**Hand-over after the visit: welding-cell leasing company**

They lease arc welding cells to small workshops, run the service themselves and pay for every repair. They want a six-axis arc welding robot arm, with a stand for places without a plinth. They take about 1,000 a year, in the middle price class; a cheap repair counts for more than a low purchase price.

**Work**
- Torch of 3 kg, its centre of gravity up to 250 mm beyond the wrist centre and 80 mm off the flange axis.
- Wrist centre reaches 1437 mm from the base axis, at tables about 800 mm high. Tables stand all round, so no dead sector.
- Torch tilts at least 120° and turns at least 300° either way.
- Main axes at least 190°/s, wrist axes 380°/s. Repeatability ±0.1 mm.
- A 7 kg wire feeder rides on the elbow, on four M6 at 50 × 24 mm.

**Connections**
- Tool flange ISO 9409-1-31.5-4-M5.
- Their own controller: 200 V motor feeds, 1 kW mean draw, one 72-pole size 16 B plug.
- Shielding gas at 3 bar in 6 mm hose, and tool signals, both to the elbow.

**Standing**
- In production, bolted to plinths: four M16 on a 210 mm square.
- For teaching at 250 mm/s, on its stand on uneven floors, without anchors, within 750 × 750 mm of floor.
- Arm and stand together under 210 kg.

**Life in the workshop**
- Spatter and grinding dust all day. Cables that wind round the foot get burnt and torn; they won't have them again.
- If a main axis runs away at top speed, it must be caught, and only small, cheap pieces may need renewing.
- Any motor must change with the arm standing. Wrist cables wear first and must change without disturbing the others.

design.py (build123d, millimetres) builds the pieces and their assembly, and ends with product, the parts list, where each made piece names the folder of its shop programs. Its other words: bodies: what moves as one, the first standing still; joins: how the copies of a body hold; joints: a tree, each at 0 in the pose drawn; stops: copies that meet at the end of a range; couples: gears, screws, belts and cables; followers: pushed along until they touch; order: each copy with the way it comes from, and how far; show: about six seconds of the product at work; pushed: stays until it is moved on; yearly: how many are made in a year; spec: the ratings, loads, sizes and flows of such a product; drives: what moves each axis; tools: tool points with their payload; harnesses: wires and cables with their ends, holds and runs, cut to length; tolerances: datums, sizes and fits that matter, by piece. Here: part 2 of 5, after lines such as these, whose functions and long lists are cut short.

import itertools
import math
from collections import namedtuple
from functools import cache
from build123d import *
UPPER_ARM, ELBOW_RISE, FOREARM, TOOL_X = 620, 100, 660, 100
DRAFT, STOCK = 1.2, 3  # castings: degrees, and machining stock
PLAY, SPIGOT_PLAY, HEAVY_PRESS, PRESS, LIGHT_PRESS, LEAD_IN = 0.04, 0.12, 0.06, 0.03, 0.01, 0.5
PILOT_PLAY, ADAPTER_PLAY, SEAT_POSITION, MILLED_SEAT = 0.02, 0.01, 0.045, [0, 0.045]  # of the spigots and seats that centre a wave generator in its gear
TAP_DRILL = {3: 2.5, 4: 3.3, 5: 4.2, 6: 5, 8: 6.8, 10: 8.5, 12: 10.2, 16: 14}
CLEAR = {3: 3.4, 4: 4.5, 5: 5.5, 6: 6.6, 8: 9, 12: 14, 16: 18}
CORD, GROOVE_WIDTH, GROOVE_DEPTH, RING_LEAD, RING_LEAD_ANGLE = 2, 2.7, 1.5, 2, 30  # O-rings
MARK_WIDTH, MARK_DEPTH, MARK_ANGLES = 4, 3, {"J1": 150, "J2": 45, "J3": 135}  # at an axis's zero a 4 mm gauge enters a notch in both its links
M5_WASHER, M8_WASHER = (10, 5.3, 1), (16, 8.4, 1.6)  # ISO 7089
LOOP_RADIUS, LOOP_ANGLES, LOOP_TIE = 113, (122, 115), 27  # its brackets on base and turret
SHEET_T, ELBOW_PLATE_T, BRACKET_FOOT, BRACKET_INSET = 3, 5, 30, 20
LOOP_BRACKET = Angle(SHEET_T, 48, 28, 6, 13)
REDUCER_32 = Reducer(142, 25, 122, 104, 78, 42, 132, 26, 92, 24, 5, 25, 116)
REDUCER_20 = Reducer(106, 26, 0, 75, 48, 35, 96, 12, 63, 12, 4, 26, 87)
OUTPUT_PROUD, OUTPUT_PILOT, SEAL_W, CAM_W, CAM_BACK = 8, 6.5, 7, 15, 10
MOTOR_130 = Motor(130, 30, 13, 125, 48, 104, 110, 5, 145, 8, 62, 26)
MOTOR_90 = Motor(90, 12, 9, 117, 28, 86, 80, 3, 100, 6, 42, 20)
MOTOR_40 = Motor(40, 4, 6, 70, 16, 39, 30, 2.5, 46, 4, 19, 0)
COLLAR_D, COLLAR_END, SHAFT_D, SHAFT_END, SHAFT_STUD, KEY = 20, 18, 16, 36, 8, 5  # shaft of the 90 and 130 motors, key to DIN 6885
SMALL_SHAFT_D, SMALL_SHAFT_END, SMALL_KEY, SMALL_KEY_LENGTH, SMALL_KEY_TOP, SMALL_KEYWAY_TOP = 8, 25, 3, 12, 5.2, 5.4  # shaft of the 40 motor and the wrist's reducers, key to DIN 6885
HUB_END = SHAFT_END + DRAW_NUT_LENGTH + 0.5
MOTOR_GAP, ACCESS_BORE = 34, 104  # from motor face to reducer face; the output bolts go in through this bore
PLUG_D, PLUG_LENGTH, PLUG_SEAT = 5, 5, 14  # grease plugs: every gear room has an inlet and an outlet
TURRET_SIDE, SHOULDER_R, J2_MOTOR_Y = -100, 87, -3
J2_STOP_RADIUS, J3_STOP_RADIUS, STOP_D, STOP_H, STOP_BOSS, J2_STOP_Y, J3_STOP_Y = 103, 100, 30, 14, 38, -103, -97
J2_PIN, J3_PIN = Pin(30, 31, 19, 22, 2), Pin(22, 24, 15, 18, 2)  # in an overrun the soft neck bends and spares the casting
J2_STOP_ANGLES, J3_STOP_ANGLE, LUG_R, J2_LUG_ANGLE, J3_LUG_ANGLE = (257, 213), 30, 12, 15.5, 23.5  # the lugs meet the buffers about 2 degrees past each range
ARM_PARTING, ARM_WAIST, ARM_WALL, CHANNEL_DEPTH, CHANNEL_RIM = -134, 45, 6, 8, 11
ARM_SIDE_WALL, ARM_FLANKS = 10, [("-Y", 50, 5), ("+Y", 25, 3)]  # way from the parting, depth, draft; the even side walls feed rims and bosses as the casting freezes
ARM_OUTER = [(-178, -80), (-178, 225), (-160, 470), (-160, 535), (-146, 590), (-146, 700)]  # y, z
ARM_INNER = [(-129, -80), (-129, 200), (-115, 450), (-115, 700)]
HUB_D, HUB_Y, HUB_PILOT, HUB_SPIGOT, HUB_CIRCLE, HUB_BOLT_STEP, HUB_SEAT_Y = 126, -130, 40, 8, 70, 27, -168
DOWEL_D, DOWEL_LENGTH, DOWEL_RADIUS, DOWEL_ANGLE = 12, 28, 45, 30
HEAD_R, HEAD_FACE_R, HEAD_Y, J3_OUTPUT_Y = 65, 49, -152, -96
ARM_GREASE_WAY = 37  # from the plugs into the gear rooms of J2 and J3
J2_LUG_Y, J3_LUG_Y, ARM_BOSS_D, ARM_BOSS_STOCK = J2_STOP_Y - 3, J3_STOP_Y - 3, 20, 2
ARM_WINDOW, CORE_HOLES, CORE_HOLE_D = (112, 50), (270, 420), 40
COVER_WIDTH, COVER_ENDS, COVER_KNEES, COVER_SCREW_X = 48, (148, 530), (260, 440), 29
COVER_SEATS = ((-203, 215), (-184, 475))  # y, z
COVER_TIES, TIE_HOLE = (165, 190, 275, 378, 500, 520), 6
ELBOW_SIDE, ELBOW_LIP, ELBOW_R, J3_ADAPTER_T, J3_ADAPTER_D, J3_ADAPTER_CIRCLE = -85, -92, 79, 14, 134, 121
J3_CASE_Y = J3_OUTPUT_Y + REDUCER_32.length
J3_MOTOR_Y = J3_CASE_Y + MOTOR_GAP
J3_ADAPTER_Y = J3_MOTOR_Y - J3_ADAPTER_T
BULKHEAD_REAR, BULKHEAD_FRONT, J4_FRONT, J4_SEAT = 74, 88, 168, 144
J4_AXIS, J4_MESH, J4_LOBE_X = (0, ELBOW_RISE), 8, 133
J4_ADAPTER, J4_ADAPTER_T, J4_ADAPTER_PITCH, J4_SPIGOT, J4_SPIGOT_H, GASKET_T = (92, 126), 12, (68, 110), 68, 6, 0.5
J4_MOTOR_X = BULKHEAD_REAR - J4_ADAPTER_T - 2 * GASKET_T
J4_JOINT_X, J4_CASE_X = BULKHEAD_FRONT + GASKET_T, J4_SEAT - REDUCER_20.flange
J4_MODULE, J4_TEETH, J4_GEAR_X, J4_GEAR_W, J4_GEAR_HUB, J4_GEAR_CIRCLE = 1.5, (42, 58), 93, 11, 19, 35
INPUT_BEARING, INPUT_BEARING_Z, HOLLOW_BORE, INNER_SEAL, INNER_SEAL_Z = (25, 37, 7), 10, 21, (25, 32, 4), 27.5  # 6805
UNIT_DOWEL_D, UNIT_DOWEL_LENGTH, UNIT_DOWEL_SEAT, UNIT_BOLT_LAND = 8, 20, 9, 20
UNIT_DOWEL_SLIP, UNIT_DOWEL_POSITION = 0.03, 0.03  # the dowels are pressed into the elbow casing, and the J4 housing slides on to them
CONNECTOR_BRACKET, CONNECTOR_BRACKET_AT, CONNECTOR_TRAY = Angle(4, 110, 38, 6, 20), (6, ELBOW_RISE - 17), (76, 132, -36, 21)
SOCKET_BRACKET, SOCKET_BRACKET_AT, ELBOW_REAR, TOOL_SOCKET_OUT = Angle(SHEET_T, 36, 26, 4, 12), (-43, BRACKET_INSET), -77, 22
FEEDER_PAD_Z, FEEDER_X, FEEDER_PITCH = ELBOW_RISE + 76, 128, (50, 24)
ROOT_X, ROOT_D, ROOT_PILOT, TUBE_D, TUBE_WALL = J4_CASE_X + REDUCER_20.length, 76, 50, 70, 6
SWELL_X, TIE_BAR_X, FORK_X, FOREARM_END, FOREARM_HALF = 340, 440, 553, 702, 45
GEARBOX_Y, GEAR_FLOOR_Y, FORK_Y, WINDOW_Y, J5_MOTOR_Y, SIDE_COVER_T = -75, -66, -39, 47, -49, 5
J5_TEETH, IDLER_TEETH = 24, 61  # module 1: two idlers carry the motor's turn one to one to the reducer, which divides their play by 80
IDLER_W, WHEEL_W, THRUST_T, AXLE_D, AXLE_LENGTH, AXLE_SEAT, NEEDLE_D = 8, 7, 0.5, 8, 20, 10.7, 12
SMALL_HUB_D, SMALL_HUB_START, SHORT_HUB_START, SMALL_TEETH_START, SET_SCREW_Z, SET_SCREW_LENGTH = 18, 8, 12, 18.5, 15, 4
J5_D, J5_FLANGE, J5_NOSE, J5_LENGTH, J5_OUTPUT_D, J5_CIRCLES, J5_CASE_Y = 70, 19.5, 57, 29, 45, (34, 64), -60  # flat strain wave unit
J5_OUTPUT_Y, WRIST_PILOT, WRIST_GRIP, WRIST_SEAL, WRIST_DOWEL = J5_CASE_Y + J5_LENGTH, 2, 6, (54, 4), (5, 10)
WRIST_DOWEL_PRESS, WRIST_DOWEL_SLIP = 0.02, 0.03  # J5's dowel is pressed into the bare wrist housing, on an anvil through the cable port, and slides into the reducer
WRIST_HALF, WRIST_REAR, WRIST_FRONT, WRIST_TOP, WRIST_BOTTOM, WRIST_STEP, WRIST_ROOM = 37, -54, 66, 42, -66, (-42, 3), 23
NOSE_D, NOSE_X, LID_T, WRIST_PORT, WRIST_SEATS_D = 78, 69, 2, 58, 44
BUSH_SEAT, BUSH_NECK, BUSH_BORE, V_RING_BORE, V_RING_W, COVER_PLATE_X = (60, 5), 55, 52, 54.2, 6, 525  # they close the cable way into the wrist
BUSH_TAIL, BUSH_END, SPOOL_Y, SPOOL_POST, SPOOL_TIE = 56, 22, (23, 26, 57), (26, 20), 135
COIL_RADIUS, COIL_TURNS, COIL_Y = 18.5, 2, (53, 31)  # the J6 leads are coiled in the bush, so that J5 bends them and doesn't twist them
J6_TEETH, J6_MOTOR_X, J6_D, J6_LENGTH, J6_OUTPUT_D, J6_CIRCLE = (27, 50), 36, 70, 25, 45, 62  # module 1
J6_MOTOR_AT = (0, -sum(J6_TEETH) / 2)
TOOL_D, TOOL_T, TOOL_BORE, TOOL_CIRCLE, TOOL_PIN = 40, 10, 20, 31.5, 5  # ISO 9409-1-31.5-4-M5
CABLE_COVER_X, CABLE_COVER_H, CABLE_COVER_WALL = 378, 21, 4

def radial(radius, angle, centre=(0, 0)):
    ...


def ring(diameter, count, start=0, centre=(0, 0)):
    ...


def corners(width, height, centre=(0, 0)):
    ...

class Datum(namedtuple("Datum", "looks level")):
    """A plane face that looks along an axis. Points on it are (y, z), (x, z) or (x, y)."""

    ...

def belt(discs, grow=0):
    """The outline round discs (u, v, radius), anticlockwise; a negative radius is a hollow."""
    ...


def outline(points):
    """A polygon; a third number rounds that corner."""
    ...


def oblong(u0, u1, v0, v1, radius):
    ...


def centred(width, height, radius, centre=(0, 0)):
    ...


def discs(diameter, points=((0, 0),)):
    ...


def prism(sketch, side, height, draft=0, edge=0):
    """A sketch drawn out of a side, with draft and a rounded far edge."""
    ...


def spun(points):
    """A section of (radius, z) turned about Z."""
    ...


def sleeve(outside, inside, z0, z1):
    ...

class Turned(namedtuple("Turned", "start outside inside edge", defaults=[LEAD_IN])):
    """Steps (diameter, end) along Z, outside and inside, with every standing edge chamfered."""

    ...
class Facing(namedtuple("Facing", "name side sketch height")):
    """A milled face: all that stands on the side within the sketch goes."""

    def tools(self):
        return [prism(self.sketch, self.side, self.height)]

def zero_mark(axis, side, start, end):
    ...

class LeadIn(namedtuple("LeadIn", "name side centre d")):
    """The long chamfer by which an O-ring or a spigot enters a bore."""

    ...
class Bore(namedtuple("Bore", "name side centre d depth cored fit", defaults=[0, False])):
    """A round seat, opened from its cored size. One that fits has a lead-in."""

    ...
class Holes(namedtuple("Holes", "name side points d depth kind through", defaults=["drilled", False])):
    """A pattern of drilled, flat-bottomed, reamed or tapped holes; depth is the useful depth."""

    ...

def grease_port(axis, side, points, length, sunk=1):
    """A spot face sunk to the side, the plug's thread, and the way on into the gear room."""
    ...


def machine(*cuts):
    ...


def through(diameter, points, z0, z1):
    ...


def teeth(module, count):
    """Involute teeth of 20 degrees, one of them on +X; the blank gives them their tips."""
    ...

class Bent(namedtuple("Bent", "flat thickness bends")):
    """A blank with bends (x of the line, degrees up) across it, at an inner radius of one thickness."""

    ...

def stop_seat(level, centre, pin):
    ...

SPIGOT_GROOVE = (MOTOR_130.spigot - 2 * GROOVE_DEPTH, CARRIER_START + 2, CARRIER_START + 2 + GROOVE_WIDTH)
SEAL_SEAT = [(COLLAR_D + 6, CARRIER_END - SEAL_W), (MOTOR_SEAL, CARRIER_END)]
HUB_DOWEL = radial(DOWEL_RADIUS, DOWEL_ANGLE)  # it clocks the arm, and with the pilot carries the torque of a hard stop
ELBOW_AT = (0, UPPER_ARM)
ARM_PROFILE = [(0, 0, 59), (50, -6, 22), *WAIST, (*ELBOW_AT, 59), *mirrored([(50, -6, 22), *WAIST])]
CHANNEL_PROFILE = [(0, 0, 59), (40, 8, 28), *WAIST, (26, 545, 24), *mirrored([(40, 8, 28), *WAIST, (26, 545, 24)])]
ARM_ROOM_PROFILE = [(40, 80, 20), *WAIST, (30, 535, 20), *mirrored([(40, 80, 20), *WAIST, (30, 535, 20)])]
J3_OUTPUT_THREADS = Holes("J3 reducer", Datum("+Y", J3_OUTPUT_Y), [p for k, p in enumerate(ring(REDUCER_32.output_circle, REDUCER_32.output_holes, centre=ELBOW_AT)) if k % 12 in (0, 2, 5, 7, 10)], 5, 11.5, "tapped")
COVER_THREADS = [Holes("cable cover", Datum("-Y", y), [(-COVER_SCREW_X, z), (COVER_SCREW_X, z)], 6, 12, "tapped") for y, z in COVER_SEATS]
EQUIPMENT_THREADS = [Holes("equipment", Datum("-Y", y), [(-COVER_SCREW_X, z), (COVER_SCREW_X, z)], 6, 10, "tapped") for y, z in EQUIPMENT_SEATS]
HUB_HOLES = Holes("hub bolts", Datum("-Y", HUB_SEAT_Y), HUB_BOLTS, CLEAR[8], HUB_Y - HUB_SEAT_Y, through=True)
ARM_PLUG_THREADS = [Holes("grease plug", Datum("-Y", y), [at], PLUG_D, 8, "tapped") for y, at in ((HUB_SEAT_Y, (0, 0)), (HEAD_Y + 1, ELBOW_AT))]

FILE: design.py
ARM_CUTS = [
    Bore("hub seat", Datum("+Y", TURRET_SIDE - 4), (0, 0), HUB_D + 2, TURRET_SIDE - 4 - HUB_Y, HUB_D - 12),
    Bore("hub face", Datum("+Y", HUB_Y + 2), (0, 0), HUB_D - 20, 2),
    Bore("hub pilot", Datum("+Y", HUB_Y), (0, 0), HUB_PILOT, HUB_SPIGOT + 1, fit=True),
    LeadIn("hub pilot", Datum("+Y", HUB_Y), (0, 0), HUB_PILOT),
    zero_mark("J2", Datum("+Y", TURRET_SIDE - 4), *[radial(HUB_D / 2 + out, MARK_ANGLES["J2"]) for out in (0, 14)]),
    Holes("dowel", Datum("+Y", HUB_Y), [HUB_DOWEL], DOWEL_D, DOWEL_LENGTH / 2 + 1, "reamed"),
    Bore("elbow face", Datum("+Y", J3_OUTPUT_Y + OUTPUT_PILOT + STOCK), ELBOW_AT, 2 * HEAD_R, STOCK),
    Bore("J3 reducer pilot", Datum("+Y", J3_OUTPUT_Y + OUTPUT_PILOT), ELBOW_AT, REDUCER_32.output, OUTPUT_PILOT, fit=True),
    J3_OUTPUT_THREADS,
    zero_mark("J3", Datum("+Y", J3_OUTPUT_Y + OUTPUT_PILOT), *[radial(HEAD_R + out, MARK_ANGLES["J3"], ELBOW_AT) for out in (-6, 1)]),
    Bore("hub bolt seat", Datum("-Y", HUB_SEAT_Y - STOCK), (0, 0), HUB_CIRCLE + 19, STOCK),
    HUB_HOLES,
    Holes("plug seat", Datum("-Y", HEAD_Y), [ELBOW_AT], 16, 1, "flat"),
    *[Holes("cover seats", cut.side.raised(ARM_BOSS_STOCK), cut.points, ARM_BOSS_D + 2, ARM_BOSS_STOCK, "flat") for cut in COVER_THREADS + EQUIPMENT_THREADS],
    *COVER_THREADS, *EQUIPMENT_THREADS, *ARM_PLUG_THREADS,
    *[Holes("grease way", cut.side, cut.points, TAP_DRILL[PLUG_D], ARM_GREASE_WAY, through=True) for cut in ARM_PLUG_THREADS],
]


def arm_slab(outer, inner):
    """The arm's crank, seen from the front, between its two faces shifted along y."""
    faces = [[(y + shift, z, *([150] if 0 < k < len(line) - 1 else [])) for k, (y, z) in enumerate(line)] for line, shift in ((ARM_OUTER, outer), (ARM_INNER, inner))]
    return prism(outline(faces[1] + faces[0][::-1]), Datum("+X", -100), 200)


def arm_flanks(rim):
    return [prism(rim, Datum(looks, ARM_PARTING), depth, draft) for looks, depth, draft in ARM_FLANKS]


@cache
def upper_arm_outside():
    outward, inward = Datum("-Y", ARM_PARTING), Datum("+Y", ARM_PARTING)
    face, boss = HEAD_Y - ARM_PARTING, J3_OUTPUT_Y + OUTPUT_PILOT + STOCK - ARM_PARTING
    collar = TURRET_SIDE - 4 - ARM_PARTING
    with BuildPart() as arm:
        add(arm_flanks(belt(ARM_PROFILE)))
        add(arm_slab(0, 0), mode=Mode.INTERSECT)
        flats = [f for f in arm.faces() if abs(f.normal_at().Y) > 0.9]
        rims = [e for f in flats for e in f.edges()]
        fillet([e for e in rims if rims.count(e) == 1], 3)
        add(prism(belt(CHANNEL_PROFILE, 2 - CHANNEL_RIM), Datum("+Y", -182), 48, 8) - arm_slab(CHANNEL_DEPTH, 10), mode=Mode.SUBTRACT)
        add(inward.at(ELBOW_AT) * spun([(0, face), (HEAD_FACE_R + 1, face, 4), (HEAD_R - 0.3, -5, 8), (HEAD_R, 0), (HEAD_R - 2, boss), (0, boss)]))
        add(prism(discs(66, [ELBOW_AT]), Datum("-Y", ARM_PARTING + boss), 30, 8, 6), mode=Mode.SUBTRACT)  # grease room
        add(prism(belt([(-64, -2, 6), (64, -2, 6), (0, 8, 69)]) & oblong(-100, 100, -8, 100, 1), inward, collar, 2))
        add(prism(discs(HUB_D - 6), Datum("-Y", ARM_PARTING + collar), ARM_PARTING + collar - HUB_Y - 2, 3), mode=Mode.SUBTRACT)
        add(prism(belt([(*radial(J2_STOP_RADIUS, 90 + way * J2_LUG_ANGLE), LUG_R) for way in (1, -1)]), inward, J2_LUG_Y - ARM_PARTING, 2, 2))
        add(prism(belt([(*radial(J3_STOP_RADIUS, way * J3_LUG_ANGLE - 90, ELBOW_AT), LUG_R) for way in (1, -1)]), inward, J3_LUG_Y - ARM_PARTING, 2, 2))
        for cut in COVER_THREADS + EQUIPMENT_THREADS:
            for point in cut.points:
                add(prism(discs(ARM_BOSS_D, [point]), outward, ARM_PARTING - cut.side.level + ARM_BOSS_STOCK, 2))
    return arm.part


def upper_arm_prints():
    """The window and the two holes by which the core is held."""
    z, width = ARM_WINDOW
    return [prism(centred(width + 4, width + 4, 16, (0, z)), Datum("-Y", ARM_PARTING - 10), 60, 4),
            *[prism(discs(CORE_HOLE_D + 2, [(0, z)]), Datum("+Y", ARM_PARTING - 4), 50, 4) for z in CORE_HOLES]]


def upper_arm_room():
    with BuildPart() as room:
        add(arm_flanks(belt(ARM_ROOM_PROFILE, -ARM_SIDE_WALL)))
        add(arm_slab(CHANNEL_DEPTH + ARM_WALL, -ARM_WALL), mode=Mode.INTERSECT)
    return room.part


@cache
def upper_arm_casting():
    with BuildPart() as arm:
        add(upper_arm_outside())
        add(upper_arm_room(), mode=Mode.SUBTRACT)
        add(upper_arm_prints(), mode=Mode.SUBTRACT)
    return arm.part


def make_upper_arm():
    with BuildPart() as arm:
        add(upper_arm_casting())
        machine(*ARM_CUTS)
    return arm.part


def arm_cover_blank():
    """x runs up the arm."""
    (low_y, low_z), (high_y, high_z) = COVER_SEATS
    run, drop = COVER_KNEES[1] - COVER_KNEES[0], high_y - low_y
    gain, angle = math.hypot(run, drop) - run, math.degrees(math.atan2(drop, run))
    with BuildSketch() as blank:
        add(oblong(COVER_ENDS[0], COVER_ENDS[1] + gain, -COVER_WIDTH / 2, COVER_WIDTH / 2, 5))
        for x in (low_z, high_z + gain):
            add(centred(30, 2 * COVER_SCREW_X + 20, 6, (x, 0)))
            add(discs(7, [(x, -COVER_SCREW_X), (x, COVER_SCREW_X)]), mode=Mode.SUBTRACT)
        add(discs(TIE_HOLE, [p for z in COVER_TIES for p in ring(COVER_WIDTH - 16, 2, 90, (z + gain * min(max(z - COVER_KNEES[0], 0) / run, 1), 0))]), mode=Mode.SUBTRACT)
    return Bent(blank.sketch, SHEET_T, [(COVER_KNEES[0], -angle), (COVER_KNEES[1] + gain, angle)])


def make_arm_cable_cover():
    with BuildPart() as cover:
        add(arm_cover_blank().solids())
    return cover.part


# ================================================================ elbow
J4_MOTOR_AT = radial(J4_MODULE * sum(J4_TEETH) / 2, J4_MESH, J4_AXIS)
about_j4 = lambda points: [(p[0], p[1] + ELBOW_RISE, *p[2:]) for p in points]
ELBOW_PROFILE = [(0, 0, ELBOW_R), (148, 8, 10), (152, 42, 6), (134, 54, -6), (120, 134, 8), (74, 130, 12), (22, 112, -30)]
J4_PROFILE = about_j4([(60, 44, 12), (32, 67, 12), (-32, 67, 12), (-60, 44, 12), (0, -14, 72)])
J4_LOBE, J4_LOBE_ROOM, J4_ROOM_D = [(*J4_AXIS, 68), (*J4_MOTOR_AT, 50)], [(*J4_AXIS, 44), (*J4_MOTOR_AT, 35.5)], 119
BULKHEAD_PROFILE = about_j4([(112, -45, 8), (112, 66, 8), (32, 67, 12), (0, 40, 40), (-32, 67, 12), (-60, 44, 12), (-62, -134, 8), (-48, -134, 8)])
J4_BOLTS = about_j4([(-30, 69), (22, 69), (50, 54), (50, -53), (0, -77), (-38, -60), (-61, -26), (-62, 40)])
LOBE_BOLTS = [radial(42, way * 42, J4_MOTOR_AT) for way in (1, -1)]
UNIT_DOWELS = about_j4([(-4, 68), (27, -67)])  # they fix the J4 gear centres and centre the hollow shaft in its seal
ELBOW_POCKETS = [([(72, 88, 7), (84, 85, 7), (104, 104, 7), (104, 116, 7), (88, 116, 7)], 4), ([(90, -16, 7), (138, 12, 7), (138, 20, 7), (94, 16, 7)], 20)]  # outline, depth
BULKHEAD_CAST = BULKHEAD_FRONT - BULKHEAD_REAR + STOCK + 2
J3_STOP = radial(J3_STOP_RADIUS, J3_STOP_ANGLE)
J3_CASE_THREADS = Holes("J3 reducer", Datum("-Y", J3_CASE_Y), [p for k, p in enumerate(ring(REDUCER_32.case_circle, REDUCER_32.case_holes)) if k % 13 in (1, 3, 5, 8, 9, 11, 12)], 5, 11.5, "tapped")
J3_ADAPTER_THREADS = Holes("J3 adapter", Datum("+Y", J3_ADAPTER_Y), ring(J3_ADAPTER_CIRCLE, 4), 5, 12.5, "tapped")
J3_OUTLET = grease_port("J3", Datum("-X", -70), [(J3_CASE_Y + 4.5, -28)], 26, 7)
ELBOW_PLATE_THREADS = Holes("cable plate", Datum("-Y", ELBOW_SIDE), [(113, 68), (113, 88)], 6, 14, "tapped", True)
ELBOW_TIE_THREAD = Holes("tie mount", Datum("-Y", ELBOW_SIDE), [(100, 133)], 4, 11, "tapped", True)
J4_ADAPTER_THREADS = Holes("J4 adapter", Datum("+X", BULKHEAD_FRONT), corners(*J4_ADAPTER_PITCH, J4_MOTOR_AT), 6, BULKHEAD_CAST, "tapped", True)
J4_UNIT_THREADS = [Holes("forearm unit, blind", Datum("+X", BULKHEAD_FRONT), [p for p in J4_BOLTS if p[0] <= 0], 5, 11.5, "tapped"),
                   Holes("forearm unit, through", Datum("+X", BULKHEAD_FRONT), [p for p in J4_BOLTS if p[0] > 0] + LOBE_BOLTS, 5, BULKHEAD_CAST, "tapped", True)]
under_corner = lambda bracket, at: ring(bracket.pitch, 2, centre=(at[0], at[1] - BRACKET_INSET))
CONNECTOR_BRACKET_THREADS = Holes("connector bracket", Datum("-X", BULKHEAD_REAR), under_corner(CONNECTOR_BRACKET, CONNECTOR_BRACKET_AT), 6, 8.5, "tapped")
SOCKET_BRACKET_THREADS = Holes("socket bracket", Datum("-X", ELBOW_REAR), under_corner(SOCKET_BRACKET, SOCKET_BRACKET_AT), 4, 8.5, "tapped")
ELBOW_CUTS = [
    Bore("J3 reducer seat", Datum("-Y", ELBOW_LIP), (0, 0), REDUCER_32.outside, J3_CASE_Y - ELBOW_LIP, REDUCER_32.outside - 2 * STOCK, True),
    Bore("J3 adapter seat", Datum("-Y", J3_CASE_Y), (0, 0), MOTOR_130.spigot, J3_ADAPTER_Y - J3_CASE_Y + STOCK + 1, ACCESS_BORE, True),
    J3_CASE_THREADS,
    *stop_seat(J3_STOP_Y, J3_STOP, J3_PIN),
    zero_mark("J3", Datum("-Y", ELBOW_LIP), *[radial(ELBOW_R + out, MARK_ANGLES["J3"]) for out in (-10, 3)]),
    ELBOW_PLATE_THREADS, ELBOW_TIE_THREAD,
    Bore("J3 adapter face", Datum("+Y", J3_ADAPTER_Y + STOCK), (0, 0), J3_ADAPTER_D + 2, STOCK, ACCESS_BORE),
    LeadIn("J3 adapter seat", Datum("+Y", J3_ADAPTER_Y), (0, 0), MOTOR_130.spigot),
    J3_ADAPTER_THREADS,
    Facing("gate", Datum("+Y", 119), oblong(55, 107, 40, 180, 2), 2 * STOCK),
    Facing("J4 adapter face", Datum("-X", BULKHEAD_REAR), oblong(-14, 132, ELBOW_RISE - 56, ELBOW_RISE + 100, 11), 2 * STOCK),
    Facing("forearm face", Datum("+X", BULKHEAD_FRONT), belt(about_j4([(116, -50, 12), (116, 84, 12), (-32, 84, 12), (-60, 44, 14), (0, -14, 74)])), 2 * STOCK),
    Bore("J4 adapter seat", Datum("+X", BULKHEAD_FRONT), J4_MOTOR_AT, J4_SPIGOT, BULKHEAD_FRONT - BULKHEAD_REAR + 1, fit=True),
    LeadIn("J4 adapter seat", Datum("-X", BULKHEAD_REAR), J4_MOTOR_AT, J4_SPIGOT),
    Holes("dowels", Datum("+X", BULKHEAD_FRONT), UNIT_DOWELS, UNIT_DOWEL_D, UNIT_DOWEL_SEAT, "reamed"),
    Bore("input seal seat", Datum("+X", BULKHEAD_FRONT), J4_AXIS, INPUT_BEARING[1], SEAL_W, fit=True),
    Bore("cable way", Datum("+X", BULKHEAD_FRONT - SEAL_W), J4_AXIS, 30, BULKHEAD_FRONT - BULKHEAD_REAR - SEAL_W + 1),
    Facing("socket bracket face", Datum("-X", ELBOW_REAR), oblong(ELBOW_LIP - 2, J3_MOTOR_Y, -25, 25, 2), STOCK),
    J4_ADAPTER_THREADS, *J4_UNIT_THREADS, CONNECTOR_BRACKET_THREADS, SOCKET_BRACKET_THREADS, *J3_OUTLET,
]


@cache
def elbow_outside():
    rear, front = BULKHEAD_REAR - STOCK - 1, BULKHEAD_FRONT + STOCK + 1
    with BuildPart() as elbow:
        add(prism(belt(BULKHEAD_PROFILE), Datum("+X", rear - 1), front - rear + 2))
        add(prism(outline([(rear, 0), (rear + 2.7, -130), (front - 2.7, -130), (front, 0), (front - 2.7, 130), (rear + 2.7, 130)]), Datum("+Z", -100), 400), mode=Mode.INTERSECT)
        add(prism(belt(ELBOW_PROFILE), Datum("-Y", J3_ADAPTER_Y + STOCK), J3_ADAPTER_Y + STOCK - ELBOW_SIDE, DRAFT, 3))
        add(prism(discs(2 * ELBOW_R + 1), Datum("-Y", J3_ADAPTER_Y + STOCK), J3_ADAPTER_Y + STOCK - ELBOW_LIP, DRAFT, 2))
        add(prism(discs(STOP_BOSS, [J3_STOP]), Datum("-Y", ELBOW_SIDE), ELBOW_SIDE - J3_STOP_Y + 2, 2))
        for rim, depth in ELBOW_POCKETS:
            add(prism(belt(rim), Datum("+Y", ELBOW_SIDE), depth, 5, 2), mode=Mode.SUBTRACT)
    return elbow.part


@cache
def elbow_casting():
    core, seat = ACCESS_BORE / 2, REDUCER_32.outside / 2 - STOCK
    with BuildPart() as elbow:
        add(elbow_outside())
        add(prism(belt(J4_PROFILE, 3), Datum("+X", BULKHEAD_FRONT + STOCK + 2), 100), mode=Mode.SUBTRACT)
        add(Datum("-Y", J3_CASE_Y).at() * spun([(0, -24), (core, -24), (core, STOCK), (seat, STOCK), (seat, 40), (0, 40)]), mode=Mode.SUBTRACT)
    return elbow.part


def make_elbow_casing():
    with BuildPart() as elbow:
        add(elbow_casting())
        machine(*ELBOW_CUTS)
    return elbow.part


J3_ADAPTER = Turned(0, [(J3_ADAPTER_D, J3_ADAPTER_T), (MOTOR_130.spigot - ADAPTER_PLAY, 26)], [(MOTOR_90.spigot, MOTOR_90.spigot_h + 0.5), *SEAL_SEAT, (80, 26)])
J3_ADAPTER_GROOVE = (SPIGOT_GROOVE[0], 20, 20 + GROOVE_WIDTH)
J3_ADAPTER_CUTS = [Holes("motor", Datum("-Z", 0), ring(MOTOR_90.circle, 4, 45), 6, 12.5, "tapped"),
                   Holes("casing", Datum("-Z", 0), J3_ADAPTER_THREADS.points, CLEAR[5], J3_ADAPTER_T, through=True)]


def make_j3_adapter():
    with BuildPart() as adapter:
        revolve(J3_ADAPTER.section(), Axis.Z)
        add(sleeve(MOTOR_130.spigot, *J3_ADAPTER_GROOVE), mode=Mode.SUBTRACT)
        machine(*J3_ADAPTER_CUTS)
    return adapter.part


J4_ADAPTER_TOP = J4_ADAPTER_T + J4_SPIGOT_H
J4_ADAPTER_CUTS = [
    Bore("bearing way", Datum("+Z", J4_ADAPTER_TOP), (0, 0), INPUT_BEARING[1] - 3, J4_ADAPTER_TOP),
    Bore("bearing seat", Datum("+Z", J4_ADAPTER_TOP), (0, 0), INPUT_BEARING[1], J4_ADAPTER_TOP + GASKET_T - INPUT_BEARING_Z, INPUT_BEARING[1] - 3, True),
    Holes("motor", Datum("+Z", J4_ADAPTER_T), ring(MOTOR_90.circle, 4, 45), 6, J4_ADAPTER_T, "tapped", True),
    Holes("casing", Datum("+Z", J4_ADAPTER_T), corners(*J4_ADAPTER_PITCH), 7, J4_ADAPTER_T, through=True),
    Holes("jacking", Datum("+Z", J4_ADAPTER_T), [(0, J4_ADAPTER_PITCH[1] / 2)], 6, J4_ADAPTER_T, "tapped", True),
    Bore("motor seat", Datum("-Z", 0), (0, 0), MOTOR_90.spigot, MOTOR_90.spigot_h, INPUT_BEARING[1] - 3, True),
]
J4_SPIGOT_D = J4_SPIGOT - 0.2  # the adapter shifts in its bore to set the backlash


def make_j4_adapter():
    with BuildPart() as adapter:
        extrude(centred(*J4_ADAPTER, 8), J4_ADAPTER_T)
        extrude(discs(J4_SPIGOT_D), J4_ADAPTER_TOP)
        machine(*J4_ADAPTER_CUTS)
    return adapter.part


def make_j4_gasket():
    """One cut serves under the motor and under the adapter"""
    with BuildPart() as gasket:
        extrude(centred(*J4_ADAPTER, 8), GASKET_T)
        Hole(MOTOR_90.spigot / 2 + 0.5)
        through(7, ring(MOTOR_90.circle, 4, 45), 0, GASKET_T)
        through(11, corners(*J4_ADAPTER_PITCH), 0, GASKET_T)
    return gasket.part


J4_MOTOR_GEAR_TEETH = (J4_GEAR_X - J4_MOTOR_X - 1, J4_GEAR_X - J4_MOTOR_X + J4_GEAR_W + 1)

J4_MOTOR_GEAR = Turned(6, [(INPUT_BEARING[0] + LIGHT_PRESS, INPUT_BEARING_Z + INPUT_BEARING[2]), (28, J4_MOTOR_GEAR_TEETH[0]), (J4_MODULE * (J4_TEETH[0] + 2), J4_MOTOR_GEAR_TEETH[1]), (28, HUB_END)],
                       [(COLLAR_D + 0.5, COLLAR_END), (SHAFT_D, HUB_END)])
CIRCLIP_GROOVE = (23.9, INPUT_BEARING_Z - 1.3, INPUT_BEARING_Z)  # DIN 471, 25 x 1.2
KEYWAY_TOP = SHAFT_D / 2 + 2.3


def keyway(z0, z1, top=KEYWAY_TOP, width=KEY):
    with Locations((0, 0, z0)):
        Box(top, width, z1 - z0, align=(Align.MIN, Align.CENTER, Align.MIN), mode=Mode.SUBTRACT)


def cut_teeth(module, count):
    extrude(teeth(module, count), 60, both=True, mode=Mode.INTERSECT)


def make_j4_motor_gear():
    with BuildPart() as gear:
        revolve(J4_MOTOR_GEAR.section(), Axis.Z)
        add(sleeve(INPUT_BEARING[0] + 1, *CIRCLIP_GROOVE), mode=Mode.SUBTRACT)
        keyway(0, HUB_END)
        cut_teeth(J4_MODULE, J4_TEETH[0])
    return gear.part


J4_HOLLOW_GEAR = Turned(0, [(J4_MODULE * (J4_TEETH[1] + 2), J4_GEAR_W), (44, J4_GEAR_HUB)], [(INPUT_BEARING[0], J4_GEAR_HUB)])
J4_GEAR_HOLES = Holes("screws", Datum("-Z", 0), ring(J4_GEAR_CIRCLE, 6), CLEAR[3], J4_GEAR_HUB, through=True)


def make_j4_hollow_gear():
    with BuildPart() as gear:
        revolve(J4_HOLLOW_GEAR.section(), Axis.Z)
        machine(J4_GEAR_HOLES)
        cut_teeth(J4_MODULE, J4_TEETH[1])
    return gear.part


J4_CASE_THREADS = Holes("J4 reducer", Datum("-X", J4_SEAT), ring(REDUCER_20.case_circle, REDUCER_20.case_holes, centre=J4_AXIS), 4, 10.5, "tapped")
J4_UNIT_HOLES = Holes("unit bolts", Datum("+X", J4_FRONT - M5_WASHER[2]), J4_BOLTS, CLEAR[5], UNIT_BOLT_LAND, through=True)
J4_PORTS = [grease_port("J4", Datum("+X", J4_LOBE_X), [radial(20, 0, J4_MOTOR_AT)], 12), grease_port("J4", Datum("+X", J4_FRONT - 1), [radial(56.5, -90, J4_AXIS)], 32)]
LOBE_HOLES = Holes("lobe bolts", Datum("+X", J4_LOBE_X), LOBE_BOLTS, CLEAR[5], J4_LOBE_X - J4_JOINT_X + STOCK, through=True)
J4_HOUSING_CUTS = [
    Facing("front face", Datum("+X", J4_FRONT), oblong(-76, 126, 10, 190, 2), STOCK),
    Holes("washer seats", Datum("+X", J4_FRONT), J4_BOLTS, M5_WASHER[0] + 1, M5_WASHER[2], "flat"),
    J4_UNIT_HOLES, *J4_PORTS[0], *J4_PORTS[1],
    Holes("lobe bolt seats", Datum("+X", J4_LOBE_X + 1), LOBE_BOLTS, 10, 1, "flat"),
    LOBE_HOLES,
    Facing("joint face", Datum("-X", J4_JOINT_X), oblong(-76, 126, 10, 190, 2), STOCK + GASKET_T),
    Bore("reducer seat", Datum("-X", J4_SEAT - 5), J4_AXIS, REDUCER_20.outside, 5, ROOT_D - 2, True),
    Bore("seal seat", Datum("-X", J4_SEAT), J4_AXIS, REDUCER_20.seal, SEAL_W + 0.5, ROOT_D - 2, True),
    Holes("bolt reliefs", Datum("-X", J4_JOINT_X), J4_BOLTS, CLEAR[6], J4_FRONT - UNIT_BOLT_LAND - J4_JOINT_X),
    Holes("dowels", Datum("-X", J4_JOINT_X), UNIT_DOWELS, UNIT_DOWEL_D + UNIT_DOWEL_SLIP, UNIT_DOWEL_LENGTH - UNIT_DOWEL_SEAT + 0.5, "reamed"),
    J4_CASE_THREADS,
    Bore("forearm way", Datum("+X", J4_FRONT), J4_AXIS, ROOT_D + 4, J4_FRONT - J4_SEAT - SEAL_W, ROOT_D - 2),
    zero_mark("J4", Datum("+X", J4_FRONT), *[radial(ROOT_D / 2 + out, 0, J4_AXIS) for out in (1, 10)]),
    Facing("feeder pad", Datum("+Z", FEEDER_PAD_Z), centred(90, 90, 2, (FEEDER_X, 0)), STOCK),
    Holes("wire feeder", Datum("+Z", FEEDER_PAD_Z), corners(*FEEDER_PITCH, (FEEDER_X, 0)), 6, 10, "tapped"),
]


@cache
def j4_housing_outside():
    parting = Datum("+X", BULKHEAD_FRONT - STOCK)
    with BuildPart() as housing:
        add(prism(belt(J4_PROFILE), parting, J4_FRONT - parting.level + 2, DRAFT, 4))
        add(prism(belt(J4_LOBE), parting, J4_LOBE_X + 1 - parting.level, DRAFT, 3))
    return housing.part


def j4_housing_rooms():
    parting = Datum("+X", BULKHEAD_FRONT - STOCK)
    with BuildPart() as inside:
        add(prism(discs(J4_ROOM_D, [J4_AXIS]), parting, J4_SEAT - 5 - parting.level, 1.5, 2))
        add(prism(belt(J4_LOBE_ROOM), parting, J4_LOBE_X - 6 - parting.level, 1.5, 4))
        add(prism(discs(ROOT_D, [J4_AXIS]), Datum("+X", J4_SEAT - 6), J4_FRONT - J4_SEAT + 8, 1.5))
    return inside.part


@cache
def j4_housing_casting():
    with BuildPart() as housing:
        add(j4_housing_outside())
        add(j4_housing_rooms(), mode=Mode.SUBTRACT)
    return housing.part


def make_j4_housing():
    with BuildPart() as housing:
        add(j4_housing_casting())
        machine(*J4_HOUSING_CUTS)
    return housing.part


def make_j4_housing_gasket():
    """Closes the J4 grease room against the elbow casing"""
    with BuildPart() as gasket:
        for rim in (J4_PROFILE, J4_LOBE):
            extrude(belt(rim, -0.5), GASKET_T)
        extrude(belt(J4_LOBE_ROOM), GASKET_T, mode=Mode.SUBTRACT)
        through(J4_ROOM_D, [J4_AXIS], 0, GASKET_T)
        through(6, J4_BOLTS + LOBE_BOLTS, 0, GASKET_T)
        through(UNIT_DOWEL_D + 0.5, UNIT_DOWELS, 0, GASKET_T)
    return gasket.part


CABLE_PIPE = Turned(BULKHEAD_REAR + 2 - ROOT_X, [(HOLLOW_BORE - 1, -3), (ROOT_PILOT - PLAY, 3)], [(17, 3)])


def make_cable_pipe():
    """Shields the wrist harness from the fast hollow shaft; its flange centres the forearm on the reducer"""
    with BuildPart() as pipe:
        revolve(CABLE_PIPE.section(), Axis.Z)
    return pipe.part


# ================================================================ forearm
J5_AT = (FOREARM, 0)
J5_MOTOR_X = FOREARM - J5_TEETH - 2 * IDLER_TEETH
AXLE_X = [J5_MOTOR_X + (J5_TEETH + IDLER_TEETH) / 2 + k * IDLER_TEETH for k in (0, 1)]
# Sections: x, then on the gearbox side its y, flat half height and shoulder y, the half height, and the same in reverse order on the window side, and the corner radius.
SWELL = [(378, -36, 17, -6, 45, 40, 36, 49, 9), (464, -77, 9, -45, 45, 45, 41, 49, 5), (507, -77, 41, -73, 45, 45, 41, 49, 4), (710, -77, 41, -73, 45, 45, 41, 49, 4)]
SWELL_ROOM = [(382, -30, 13, -5, 38, 33, 31, 40, 7), (464, -46, 28, -37, 38, 35, 33, 40, 5), (FORK_X - 14, -46, 33, -41, 38, 35, 33, 40, 4)]
GEAR_ROOM = [(J5_MOTOR_X, 0, 28), (AXLE_X[0], -8, 25), (FOREARM, 0, 34), (AXLE_X[0], 8, 25)]
SIDE_COVER = [(462, 0, 16), (508, -44, 10), (FOREARM_END - 1, -44, 18), (FOREARM_END - 1, 44, 18), (508, 44, 10)]
SIDE_COVER_THREADS = Holes("gearbox cover", Datum("-Y", GEARBOX_Y), [(478, 0), *[(x, way * z) for x, z in ((516, 38), (579, 38), (632, 38), (693, 30)) for way in (1, -1)]], 4, 8, "tapped")
CABLE_COVER_THREADS = Holes("cable cover", Datum("+Y", WINDOW_Y), corners(132, 68, (470, 0)), 4, 13.5, "tapped")
J5_MOTOR_THREADS = Holes("J5 motor", Datum("-Y", J5_MOTOR_Y - 8), ring(MOTOR_40.circle, 4, 45, (J5_MOTOR_X, 0)), CLEAR[4], 8 + STOCK, through=True)
J5_CASE_THREADS = Holes("J5 reducer", Datum("+Y", J5_CASE_Y), ring(J5_CIRCLES[1], 12, 15, J5_AT), 3, J5_CASE_Y - GEAR_FLOOR_Y, "tapped", True)
ROOT_THREADS = Holes("J4 reducer", Datum("-X", ROOT_X), ring(REDUCER_20.output_circle, REDUCER_20.output_holes), 4, 10.5, "tapped")
AXLE_HOLES = Holes("axles", Datum("-Y", GEAR_FLOOR_Y), [(x, 0) for x in AXLE_X], AXLE_D, AXLE_SEAT, "reamed")
FOREARM_TIE_THREADS = Holes("tie mounts", Datum("+Y", WINDOW_Y), [(FORK_X - 10, -10), (TIE_BAR_X, -10)], 4, 9.5, "tapped")
FOREARM_CUTS = [
    Facing("window face", Datum("+Y", WINDOW_Y), oblong(SWELL_X, FORK_X + 5, -50, 50, 2), STOCK),
    Facing("fork face", Datum("+Y", FORK_Y), oblong(FORK_X + 1, FOREARM_END + 14, -58, 58, 11), STOCK + 1),
    Facing("J5 motor face", Datum("+Y", J5_MOTOR_Y), centred(46, 46, 10.5, (J5_MOTOR_X, 0)), STOCK + 1),
    Bore("J5 reducer seat", Datum("+Y", FORK_Y), J5_AT, J5_D, FORK_Y - J5_CASE_Y, fit=True),
    Bore("input gear way", Datum("+Y", J5_CASE_Y), J5_AT, J5_TEETH + 6, J5_CASE_Y - GEAR_FLOOR_Y + STOCK),
    J5_CASE_THREADS, CABLE_COVER_THREADS, FOREARM_TIE_THREADS,
    Facing("cover plate seat", Datum("+Y", WINDOW_Y - SHEET_T), oblong(COVER_PLATE_X - 0.3, FORK_X + 5, -60, 60, 11), SHEET_T),
    zero_mark("J4", Datum("+Y", ROOT_D / 2), (J4_FRONT, 0), (J4_FRONT + 10, 0)),
    zero_mark("J5", Datum("+Y", FORK_Y), (FOREARM, FOREARM_HALF - 5), (FOREARM, FOREARM_HALF + 2)),
    Facing("gearbox face", Datum("-Y", GEARBOX_Y), oblong(450, FOREARM_END + 5, -50, 50, 2), STOCK),
    Facing("gear room", Datum("-Y", GEAR_FLOOR_Y), belt(GEAR_ROOM), GEAR_FLOOR_Y - GEARBOX_Y),
    Bore("J5 motor seat", Datum("-Y", GEAR_FLOOR_Y), (J5_MOTOR_X, 0), MOTOR_40.spigot, J5_MOTOR_Y - GEAR_FLOOR_Y + 1, fit=True),
    Holes("motor screw heads", Datum("-Y", GEAR_FLOOR_Y), J5_MOTOR_THREADS.points, 8, J5_MOTOR_THREADS.side.level - GEAR_FLOOR_Y, "flat"),
    AXLE_HOLES, J5_MOTOR_THREADS, SIDE_COVER_THREADS,
    Bore("root face", Datum("-X", ROOT_X - STOCK), (0, 0), ROOT_D + 6, STOCK, ROOT_PILOT - 6),
    Bore("root pilot", Datum("-X", ROOT_X), (0, 0), ROOT_PILOT, 3.1, ROOT_PILOT - 6, True),
    ROOT_THREADS,
]


def swell_section(x, y0, flat0, shoulder0, half, shoulder1, flat1, y1, radius):
    """A rectangle with bevelled, rounded corners, whose sides lean in from the parting."""
    lean = math.tan(math.radians(DRAFT))
    upper = [(y0 + lean * flat0, flat0), (shoulder0, half), (shoulder1, half), (y1 - lean * flat1, flat1)]
    points = [Vector(x, y, z) for y, z in [(y0, 0), *upper, (y1, 0), *[(y, -z) for y, z in upper[::-1]]]]
    edges, last = [], points[0]
    for before, corner, after in zip(points, points[1:] + points[:1], points[2:] + points[:2]):
        if corner.Z == 0:
            edges, last = edges + [Edge.make_line(last, corner)], corner
            continue
        coming, going = (corner - before).normalized(), (after - corner).normalized()
        back = radius * math.tan(math.radians(coming.get_angle(going)) / 2)
        edges += [Edge.make_line(last, corner - coming * back), Edge.make_tangent_arc(corner - coming * back, coming, corner + going * back)]
        last = corner + going * back
    return Wire(edges)


def tube_section(x, diameter):
    """A circle in as many arcs as a section of the swelling has edges."""
    upper = [180, 165, 140, 115, 95, 65, 48, 42, 25]
    angles = upper + [0] + [-a for a in upper[::-1]]
    return Wire([Edge.make_three_point_arc(*[(x, *radial(diameter / 2, t)) for t in (a, (a + b) / 2, b)]) for a, b in zip(angles, angles[1:])])


@cache
def forearm_outside():
    with BuildPart() as forearm:
        add(Solid.make_loft([tube_section(SWELL_X, TUBE_D), *[swell_section(*row) for row in SWELL]], ruled=True))
        add(Datum("+X", 0).at() * spun([(0, ROOT_X - STOCK), (ROOT_D / 2, ROOT_X - STOCK), (ROOT_D / 2, J4_FRONT + 2, 10), (TUBE_D / 2, J4_FRONT + 14, 20), (TUBE_D / 2, SWELL_X), (0, SWELL_X)]))
        add(prism(outline([(ROOT_X - STOCK, 0), (ROOT_X - STOCK + 1, 45), (100, 45), (100, -45), (ROOT_X - STOCK + 1, -45)]), Datum("+Y", -50), 100), mode=Mode.SUBTRACT)
        fork = outline([(FORK_X - 1, FORK_Y + 1.5, 4), (FOREARM_END - 1, FORK_Y + 1.5, 2), (FOREARM_END - 1, -100), (750, -100), (750, 100), (FORK_X - 1, 100)])
        for looks, level in (("-Z", 50), ("+Z", -50)):
            add(prism(fork, Datum(looks, level), 50, DRAFT), mode=Mode.SUBTRACT)
        nose = oblong(FOREARM, 760, -70, 70, 1) - oblong(600, FOREARM_END + 1, -FOREARM_HALF - 0.5, FOREARM_HALF + 0.5, 20)
        add(prism(nose, Datum("-Y", 0), 100), mode=Mode.SUBTRACT)
    return forearm.part


FOREARM_WINDOWS = [(396, TIE_BAR_X - 6), (TIE_BAR_X + 6, J5_MOTOR_X + 24)]


def forearm_rooms():
    bore, neck = TUBE_D / 2 - TUBE_WALL, ROOT_PILOT / 2 - STOCK
    with BuildPart() as inside:
        add(Solid.make_loft([tube_section(SWELL_X + 3, 2 * bore), *[swell_section(*row) for row in SWELL_ROOM]], ruled=True))
        add(Datum("+X", 0).at() * spun([(0, ROOT_X - 45), (neck, ROOT_X - 45), (neck, ROOT_X + 20), (bore, ROOT_X + 45), (bore, SWELL_X + 3), (0, SWELL_X + 3)]))
        for point in CABLE_COVER_THREADS.points:
            add(prism(belt([(*point, 6), (point[0], 1.3 * point[1], 8)]), Datum("-Y", WINDOW_Y), 20), mode=Mode.SUBTRACT)
        for x0, x1 in FOREARM_WINDOWS:
            add(prism(oblong(x0, x1, -26, 26, 8), Datum("+Y", 20), 40))
    return [inside.part, prism(belt(GEAR_ROOM, -2), Datum("-Y", GEAR_FLOOR_Y - 2), 45)]


@cache
def forearm_casting():
    with BuildPart() as forearm:
        add(forearm_outside())
        add(forearm_rooms(), mode=Mode.SUBTRACT)
    return forearm.part


def make_forearm():
    with BuildPart() as forearm:
        add(forearm_casting())
        machine(*FOREARM_CUTS)
    return forearm.part


COVER_PLUG_THREADS = Holes("grease plugs", Datum("+Z", SIDE_COVER_T), [(515, 0), (675, 0)], PLUG_D, SIDE_COVER_T, "tapped", True)


def make_gearbox_cover():
    with BuildPart() as cover:
        extrude(outline(SIDE_COVER), SIDE_COVER_T)
        through(CLEAR[4], SIDE_COVER_THREADS.points, 0, SIDE_COVER_T)
        machine(COVER_PLUG_THREADS)
    return cover.part


def make_gearbox_gasket():
    with BuildPart() as gasket:
        extrude(outline(SIDE_COVER), GASKET_T)
        extrude(belt(GEAR_ROOM), GASKET_T, mode=Mode.SUBTRACT)
        through(5, SIDE_COVER_THREADS.points, 0, GASKET_T)
    return gasket.part


CABLE_COVER_GRIP = 13
CABLE_COVER_PLAN = [(CABLE_COVER_X + 12, -30, 12), (FORK_X, -12, 30), (FOREARM, 0, 34), (FORK_X, 12, 30), (CABLE_COVER_X + 12, 30, 12)]
CABLE_COVER_CUTS = [
    Facing("joint face", Datum("-Y", WINDOW_Y), oblong(CABLE_COVER_X - 5, FOREARM + 50, -50, 50, 2), 2),
    Holes("screws", Datum("-Y", WINDOW_Y), CABLE_COVER_THREADS.points, CLEAR[4], CABLE_COVER_H, through=True),
    Holes("screw heads", Datum("+Y", WINDOW_Y + CABLE_COVER_H), CABLE_COVER_THREADS.points, 8, CABLE_COVER_H - CABLE_COVER_GRIP, "flat"),
]


def cable_cover_form(wall):
    rim, top = WINDOW_Y - 2, WINDOW_Y + CABLE_COVER_H - wall
    plan = belt(CABLE_COVER_PLAN, -wall)
    crown = outline([(360, rim - 1), (720, rim - 1), (720, top - 6), (FORK_X + 20, top, 400), (CABLE_COVER_X + 18, top, 20), (360, top - 14)])
    with BuildPart() as form:
        add(prism(plan, Datum("+Y", rim), CABLE_COVER_H + 4, 4))
        add(prism(crown, Datum("+Z", -60), 120), mode=Mode.INTERSECT)
        rims = [e for f in form.faces() if f.normal_at().Y > 0.8 for e in f.edges()]
        fillet([e for e in rims if rims.count(e) == 1], 3)
    return form.part


@cache
def wrist_cable_cover_casting():
    bosses = [prism(belt([(x, z, 7), (x, 1.3 * z, 8)]), Datum("-Y", WINDOW_Y + CABLE_COVER_H), CABLE_COVER_H + 4, 2) for x, z in CABLE_COVER_THREADS.points]
    with BuildPart() as cover:
        add(cable_cover_form(0))
        add(cable_cover_form(CABLE_COVER_WALL) - bosses, mode=Mode.SUBTRACT)
    return cover.part


def make_wrist_cable_cover():
    with BuildPart() as cover:
        add(wrist_cable_cover_casting())
        machine(*CABLE_COVER_CUTS)
    return cover.part


def make_cover_plate():
    """Closes the cable cover toward the fork; the V-ring runs on it"""
    with BuildPart() as plate:
        extrude(belt(CABLE_COVER_PLAN) & oblong(COVER_PLATE_X, FOREARM_END + 10, -60, 60, 1), SHEET_T)
        through(BUSH_NECK + 2, [J5_AT], 0, SHEET_T)
        through(CLEAR[4], [p for p in CABLE_COVER_THREADS.points + FOREARM_TIE_THREADS.points if p[0] > COVER_PLATE_X], 0, SHEET_T)
    return plate.part


# ================================================================ wrist gears
SET_SCREW_THREAD = Holes("set screw", Datum("+X", SMALL_HUB_D / 2), [(0, SET_SCREW_Z)], 3, 4, "tapped", True)
IDLER = Turned(0, [(IDLER_TEETH + 2, IDLER_W)], [(NEEDLE_D, IDLER_W)], 0.3)


def hub_gear_blank(count, start=SMALL_HUB_START):
    end = SMALL_TEETH_START + WHEEL_W
    return Turned(start, [(SMALL_HUB_D, SMALL_TEETH_START), (count + 2, end)], [(SMALL_SHAFT_D, end)], 0.3)


def hub_gear(count, start=SMALL_HUB_START):
    """A key drives it, and a set screw on the key keeps it in place."""
    with BuildPart() as gear:
        revolve(hub_gear_blank(count, start).section(), Axis.Z)
        keyway(start, SMALL_TEETH_START + WHEEL_W, SMALL_KEYWAY_TOP, SMALL_KEY)
        machine(SET_SCREW_THREAD)
        cut_teeth(1, count)
    return gear.part


def make_j5_motor_pinion():
    return hub_gear(J5_TEETH)


def make_j5_input_gear():
    return hub_gear(J5_TEETH, SHORT_HUB_START)


def make_j6_motor_pinion():
    return hub_gear(J6_TEETH[0])


def make_j6_input_gear():
    return hub_gear(J6_TEETH[1])


def make_j5_idler():
    with BuildPart() as gear:
        revolve(IDLER.section(), Axis.Z)
        cut_teeth(1, IDLER_TEETH)
    return gear.part


# ================================================================ wrist
WRIST_PROFILE = [(WRIST_REAR - STOCK, WRIST_BOTTOM, 5), (WRIST_FRONT, WRIST_BOTTOM, 14), (WRIST_FRONT, WRIST_TOP, 6), (WRIST_STEP[0], WRIST_TOP, 6), (*WRIST_STEP, 4), (WRIST_REAR - STOCK, WRIST_STEP[1], 5)]
LID_MIDDLE = (0, (WRIST_BOTTOM + WRIST_STEP[1]) / 2)
LID_THREADS = Holes("lid", Datum("-X", WRIST_REAR), corners(60, 54, LID_MIDDLE), 4, 9.5, "tapped")
J6_CASE_THREADS = Holes("J6 reducer", Datum("+X", WRIST_FRONT), ring(J6_CIRCLE, 6, -30)[:5], 3, 7.5, "tapped")
J6_MOTOR_HOLES = Holes("J6 motor", Datum("+X", J6_MOTOR_X + 7), ring(MOTOR_40.circle, 4, 45, J6_MOTOR_AT), CLEAR[4], 7 + STOCK, through=True)
WRIST_SEAT, WRIST_FLOOR = Datum("-Y", J5_OUTPUT_Y), Datum("+Y", J5_OUTPUT_Y + WRIST_GRIP)
WRIST_TIE_THREAD = Holes("tie mount", WRIST_SEAT, [(0, 0)], 4, WRIST_GRIP + 2, "tapped", True)
WRIST_HOLES = Holes("J5 reducer", WRIST_SEAT, [p for k, p in enumerate(ring(J5_CIRCLES[0], 8)) if k % 4 != 2], CLEAR[5], WRIST_GRIP + 2, through=True)
WRIST_DOWEL_HOLE = Holes("dowel", WRIST_SEAT, [(0, J5_CIRCLES[0] / 2)], WRIST_DOWEL[0] - WRIST_DOWEL_PRESS, WRIST_GRIP + 2, "reamed", True)
J6_PORTS = grease_port("J6", Datum("+Y", WRIST_HALF - 1), [(J6_MOTOR_X + 14, z) for z in (0, J6_MOTOR_AT[1])], 23)
WRIST_CUTS = [
    Bore("reducer room", Datum("-Y", -WRIST_HALF), (0, 0), J5_D + 2, WRIST_HALF + J5_OUTPUT_Y - WRIST_PILOT),
    Bore("J5 reducer pilot", WRIST_SEAT.raised(WRIST_PILOT), (0, 0), J5_OUTPUT_D, WRIST_PILOT, fit=True),
    WRIST_HOLES, WRIST_DOWEL_HOLE, WRIST_TIE_THREAD,
    zero_mark("J5", Datum("-Y", -WRIST_HALF), (0, J5_D / 2), (0, WRIST_TOP + 2)),
    Bore("cable port", Datum("+Y", WRIST_HALF), (0, 0), WRIST_PORT, WRIST_HALF - WRIST_ROOM + 1, WRIST_PORT - 8),
    Bore("bush seat", Datum("+Y", WRIST_HALF), (0, 0), *BUSH_SEAT, WRIST_PORT, True),
    Bore("screw seats", WRIST_FLOOR.raised(STOCK), (0, 0), WRIST_SEATS_D, STOCK),
    *J6_PORTS,
    Bore("nose face", Datum("+X", NOSE_X + STOCK), (0, 0), NOSE_D + 6, STOCK, 48),
    Bore("J6 reducer seat", Datum("+X", NOSE_X), (0, 0), J6_D, NOSE_X - WRIST_FRONT, 48, True),
    Bore("gear room", Datum("+X", WRIST_FRONT), (0, 0), J6_TEETH[1] + 4, 23),
    J6_CASE_THREADS,
    zero_mark("J6", Datum("+X", NOSE_X), (0, J6_D / 2), (0, WRIST_TOP)),  # its gauge has a pin for the tool flange's pin hole
    Holes("motor screw heads", Datum("+X", WRIST_FRONT), J6_MOTOR_HOLES.points, 8, WRIST_FRONT - J6_MOTOR_HOLES.side.level, "flat"),
    J6_MOTOR_HOLES,
    Facing("lid face", Datum("-X", WRIST_REAR), centred(80, 76, 2, LID_MIDDLE), STOCK),
    Facing("J6 motor face", Datum("-X", J6_MOTOR_X), centred(45, 44, 10.5, J6_MOTOR_AT), STOCK),
    Bore("J6 motor seat", Datum("-X", J6_MOTOR_X), J6_MOTOR_AT, MOTOR_40.spigot, 26.5, fit=True),
    LID_THREADS,
]


@cache
def wrist_outside():
    with BuildPart() as wrist:
        for looks in ("+Y", "-Y"):
            add(prism(outline(WRIST_PROFILE), Datum(looks, 0), WRIST_HALF, DRAFT, 3))
        add(Datum("+X", 0).at() * spun([(0, 50), (NOSE_D / 2 - 6, 50), (NOSE_D / 2 - 1, WRIST_FRONT + 1), (NOSE_D / 2 - 1, NOSE_X + STOCK), (0, NOSE_X + STOCK)]))
        add(prism(outline([(NOSE_X + STOCK, 0), (NOSE_X + STOCK - 1, -45), (100, -45), (100, 45), (NOSE_X + STOCK - 1, 45)]), Datum("+Z", -50), 100), mode=Mode.SUBTRACT)
    return wrist.part


def wrist_rooms():
    step_x, step_z = WRIST_STEP[0] + 6, WRIST_STEP[1] - 6
    profile = outline([(WRIST_REAR - 35, WRIST_BOTTOM + 4.5, 2), (J6_MOTOR_X - 2, WRIST_BOTTOM + 4.5), (J6_MOTOR_X - 2, WRIST_TOP - 7, 5), (step_x, WRIST_TOP - 7, 5), (step_x, step_z, 6), (WRIST_REAR - 35, step_z, 2)])
    with BuildPart() as inside:
        for looks in ("+Y", "-Y"):
            add(prism(profile, Datum(looks, 0), WRIST_ROOM, DRAFT))
        add(prism(discs(WRIST_PORT - 4), Datum("+Y", 0), WRIST_HALF + 25, 2))
    return [inside.part, Datum("+X", 0).at() * sleeve(48, 0, WRIST_FRONT - 21, NOSE_X + 45)]


@cache
def wrist_casting():
    with BuildPart() as wrist:
        add(wrist_outside())
        add(wrist_rooms(), mode=Mode.SUBTRACT)
    return wrist.part


def make_wrist_housing():
    with BuildPart() as wrist:
        add(wrist_casting())
        machine(*WRIST_CUTS)
    return wrist.part


def make_wrist_lid():
    with BuildPart() as lid:
        extrude(centred(2 * WRIST_HALF - 2, WRIST_STEP[1] - WRIST_BOTTOM - 2, 4, LID_MIDDLE), LID_T)
        through(CLEAR[4], LID_THREADS.points, 0, LID_T)
    return lid.part


V_RING_Y = WINDOW_Y - SHEET_T - V_RING_W
CABLE_BUSH = Turned(BUSH_END, [(BUSH_TAIL, WRIST_HALF - BUSH_SEAT[1]), (BUSH_SEAT[0] + HEAVY_PRESS, V_RING_Y), (BUSH_NECK, WINDOW_Y)], [(BUSH_BORE - 2, SPOOL_Y[0]), (BUSH_BORE, WINDOW_Y)])
CABLE_SPOOL = Turned(SPOOL_Y[0], [(BUSH_BORE - SPIGOT_PLAY, SPOOL_Y[1]), (SPOOL_POST[0], SPOOL_Y[2])], [(SPOOL_POST[1], SPOOL_Y[2])])
SPOOL_WAY = Bore("cable way", Datum("-Z", SPOOL_Y[0]), radial(SPOOL_POST[0] / 2 + 25.5, -35), 50, SPOOL_Y[1] - SPOOL_Y[0] + 1)
SPOOL_TIE_HOLES = Holes("cable tie", Datum("-Y", -SPOOL_POST[0] / 2), ring(6, 2, 90, (0, COIL_Y[1])), 3, 4, through=True)


def make_cable_bush():
    """Houses the coil of the J6 leads, and carries the V-ring"""
    with BuildPart() as bush:
        revolve(CABLE_BUSH.section(), Axis.Z)
    return bush.part


def make_cable_spool():
    """The coil is wound round its post and tied to it; its flange keeps the coil in the bush"""
    with BuildPart() as spool:
        revolve(CABLE_SPOOL.section(), Axis.Z)
        machine(SPOOL_WAY, SPOOL_TIE_HOLES)
    return spool.part


TOOL_FLANGE = Turned(0, [(TOOL_D - 0.02, TOOL_T)], [(TOOL_BORE, TOOL_T)])
FLANGE_PIN, FLANGE_DOWEL_SEAT = (TOOL_CIRCLE / 2, 0), 6  # a dowel, pressed into the tighter foot of the pin hole, slides into the reducer and clocks the flange
FLANGE_SCREWS = [radial(TOOL_CIRCLE / 2, middle + way * 14) for middle in (90, 180, 270) for way in (-1, 1)]
TOOL_FLANGE_CUTS = [Holes("screw heads", Datum("+Z", TOOL_T), FLANGE_SCREWS, 6, 3.5, "flat"),
                    Holes("screws", Datum("+Z", TOOL_T - 3.5), FLANGE_SCREWS, CLEAR[3], TOOL_T - 3.5, through=True),
                    Holes("tool", Datum("+Z", TOOL_T), ring(TOOL_CIRCLE, 4, 45), 5, TOOL_T, "tapped", True),
                    Holes("dowel", Datum("+Z", TOOL_T), [FLANGE_PIN], TOOL_PIN - LIGHT_PRESS, TOOL_T, "reamed", True),
                    Holes("tool pin", Datum("+Z", TOOL_T), [FLANGE_PIN], TOOL_PIN, TOOL_T + FLANGE_DOWEL_SEAT - WRIST_DOWEL[1], "reamed")]


def make_tool_flange():
    with BuildPart() as flange:
        revolve(TOOL_FLANGE.section(), Axis.Z)
        machine(*TOOL_FLANGE_CUTS)
    return flange.part


# ================================================================ cable plates
SHELF_TIE = 38
foot_holes = lambda bracket: ring(bracket.pitch, 2, 90, (-BRACKET_INSET, 0))


def angle_blank(bracket, *openings, tray=None):
    """An angle whose outer corner lies at x = 0; the openings in its leg are measured from that corner."""
    line = bracket.thickness * (math.pi / 4 * (1 + Bent.K) - 2)
    with BuildSketch() as blank:
        add(oblong(-BRACKET_FOOT, bracket.leg + 2 * line, -bracket.width / 2, bracket.width / 2, 3))
        if tray:
            add(Pos(2 * line, 0) * tray)
        add(discs(CLEAR[bracket.screw], foot_holes(bracket)), mode=Mode.SUBTRACT)
        add([Pos(2 * line, 0) * opening for opening in openings], mode=Mode.SUBTRACT)
    return Bent(blank.sketch, bracket.thickness, [(line, 90)])


def cable_bracket_blank():
    return angle_blank(LOOP_BRACKET, *[centred(5, 11, 2, (LOOP_TIE + way * 10, 0)) for way in (1, -1)])
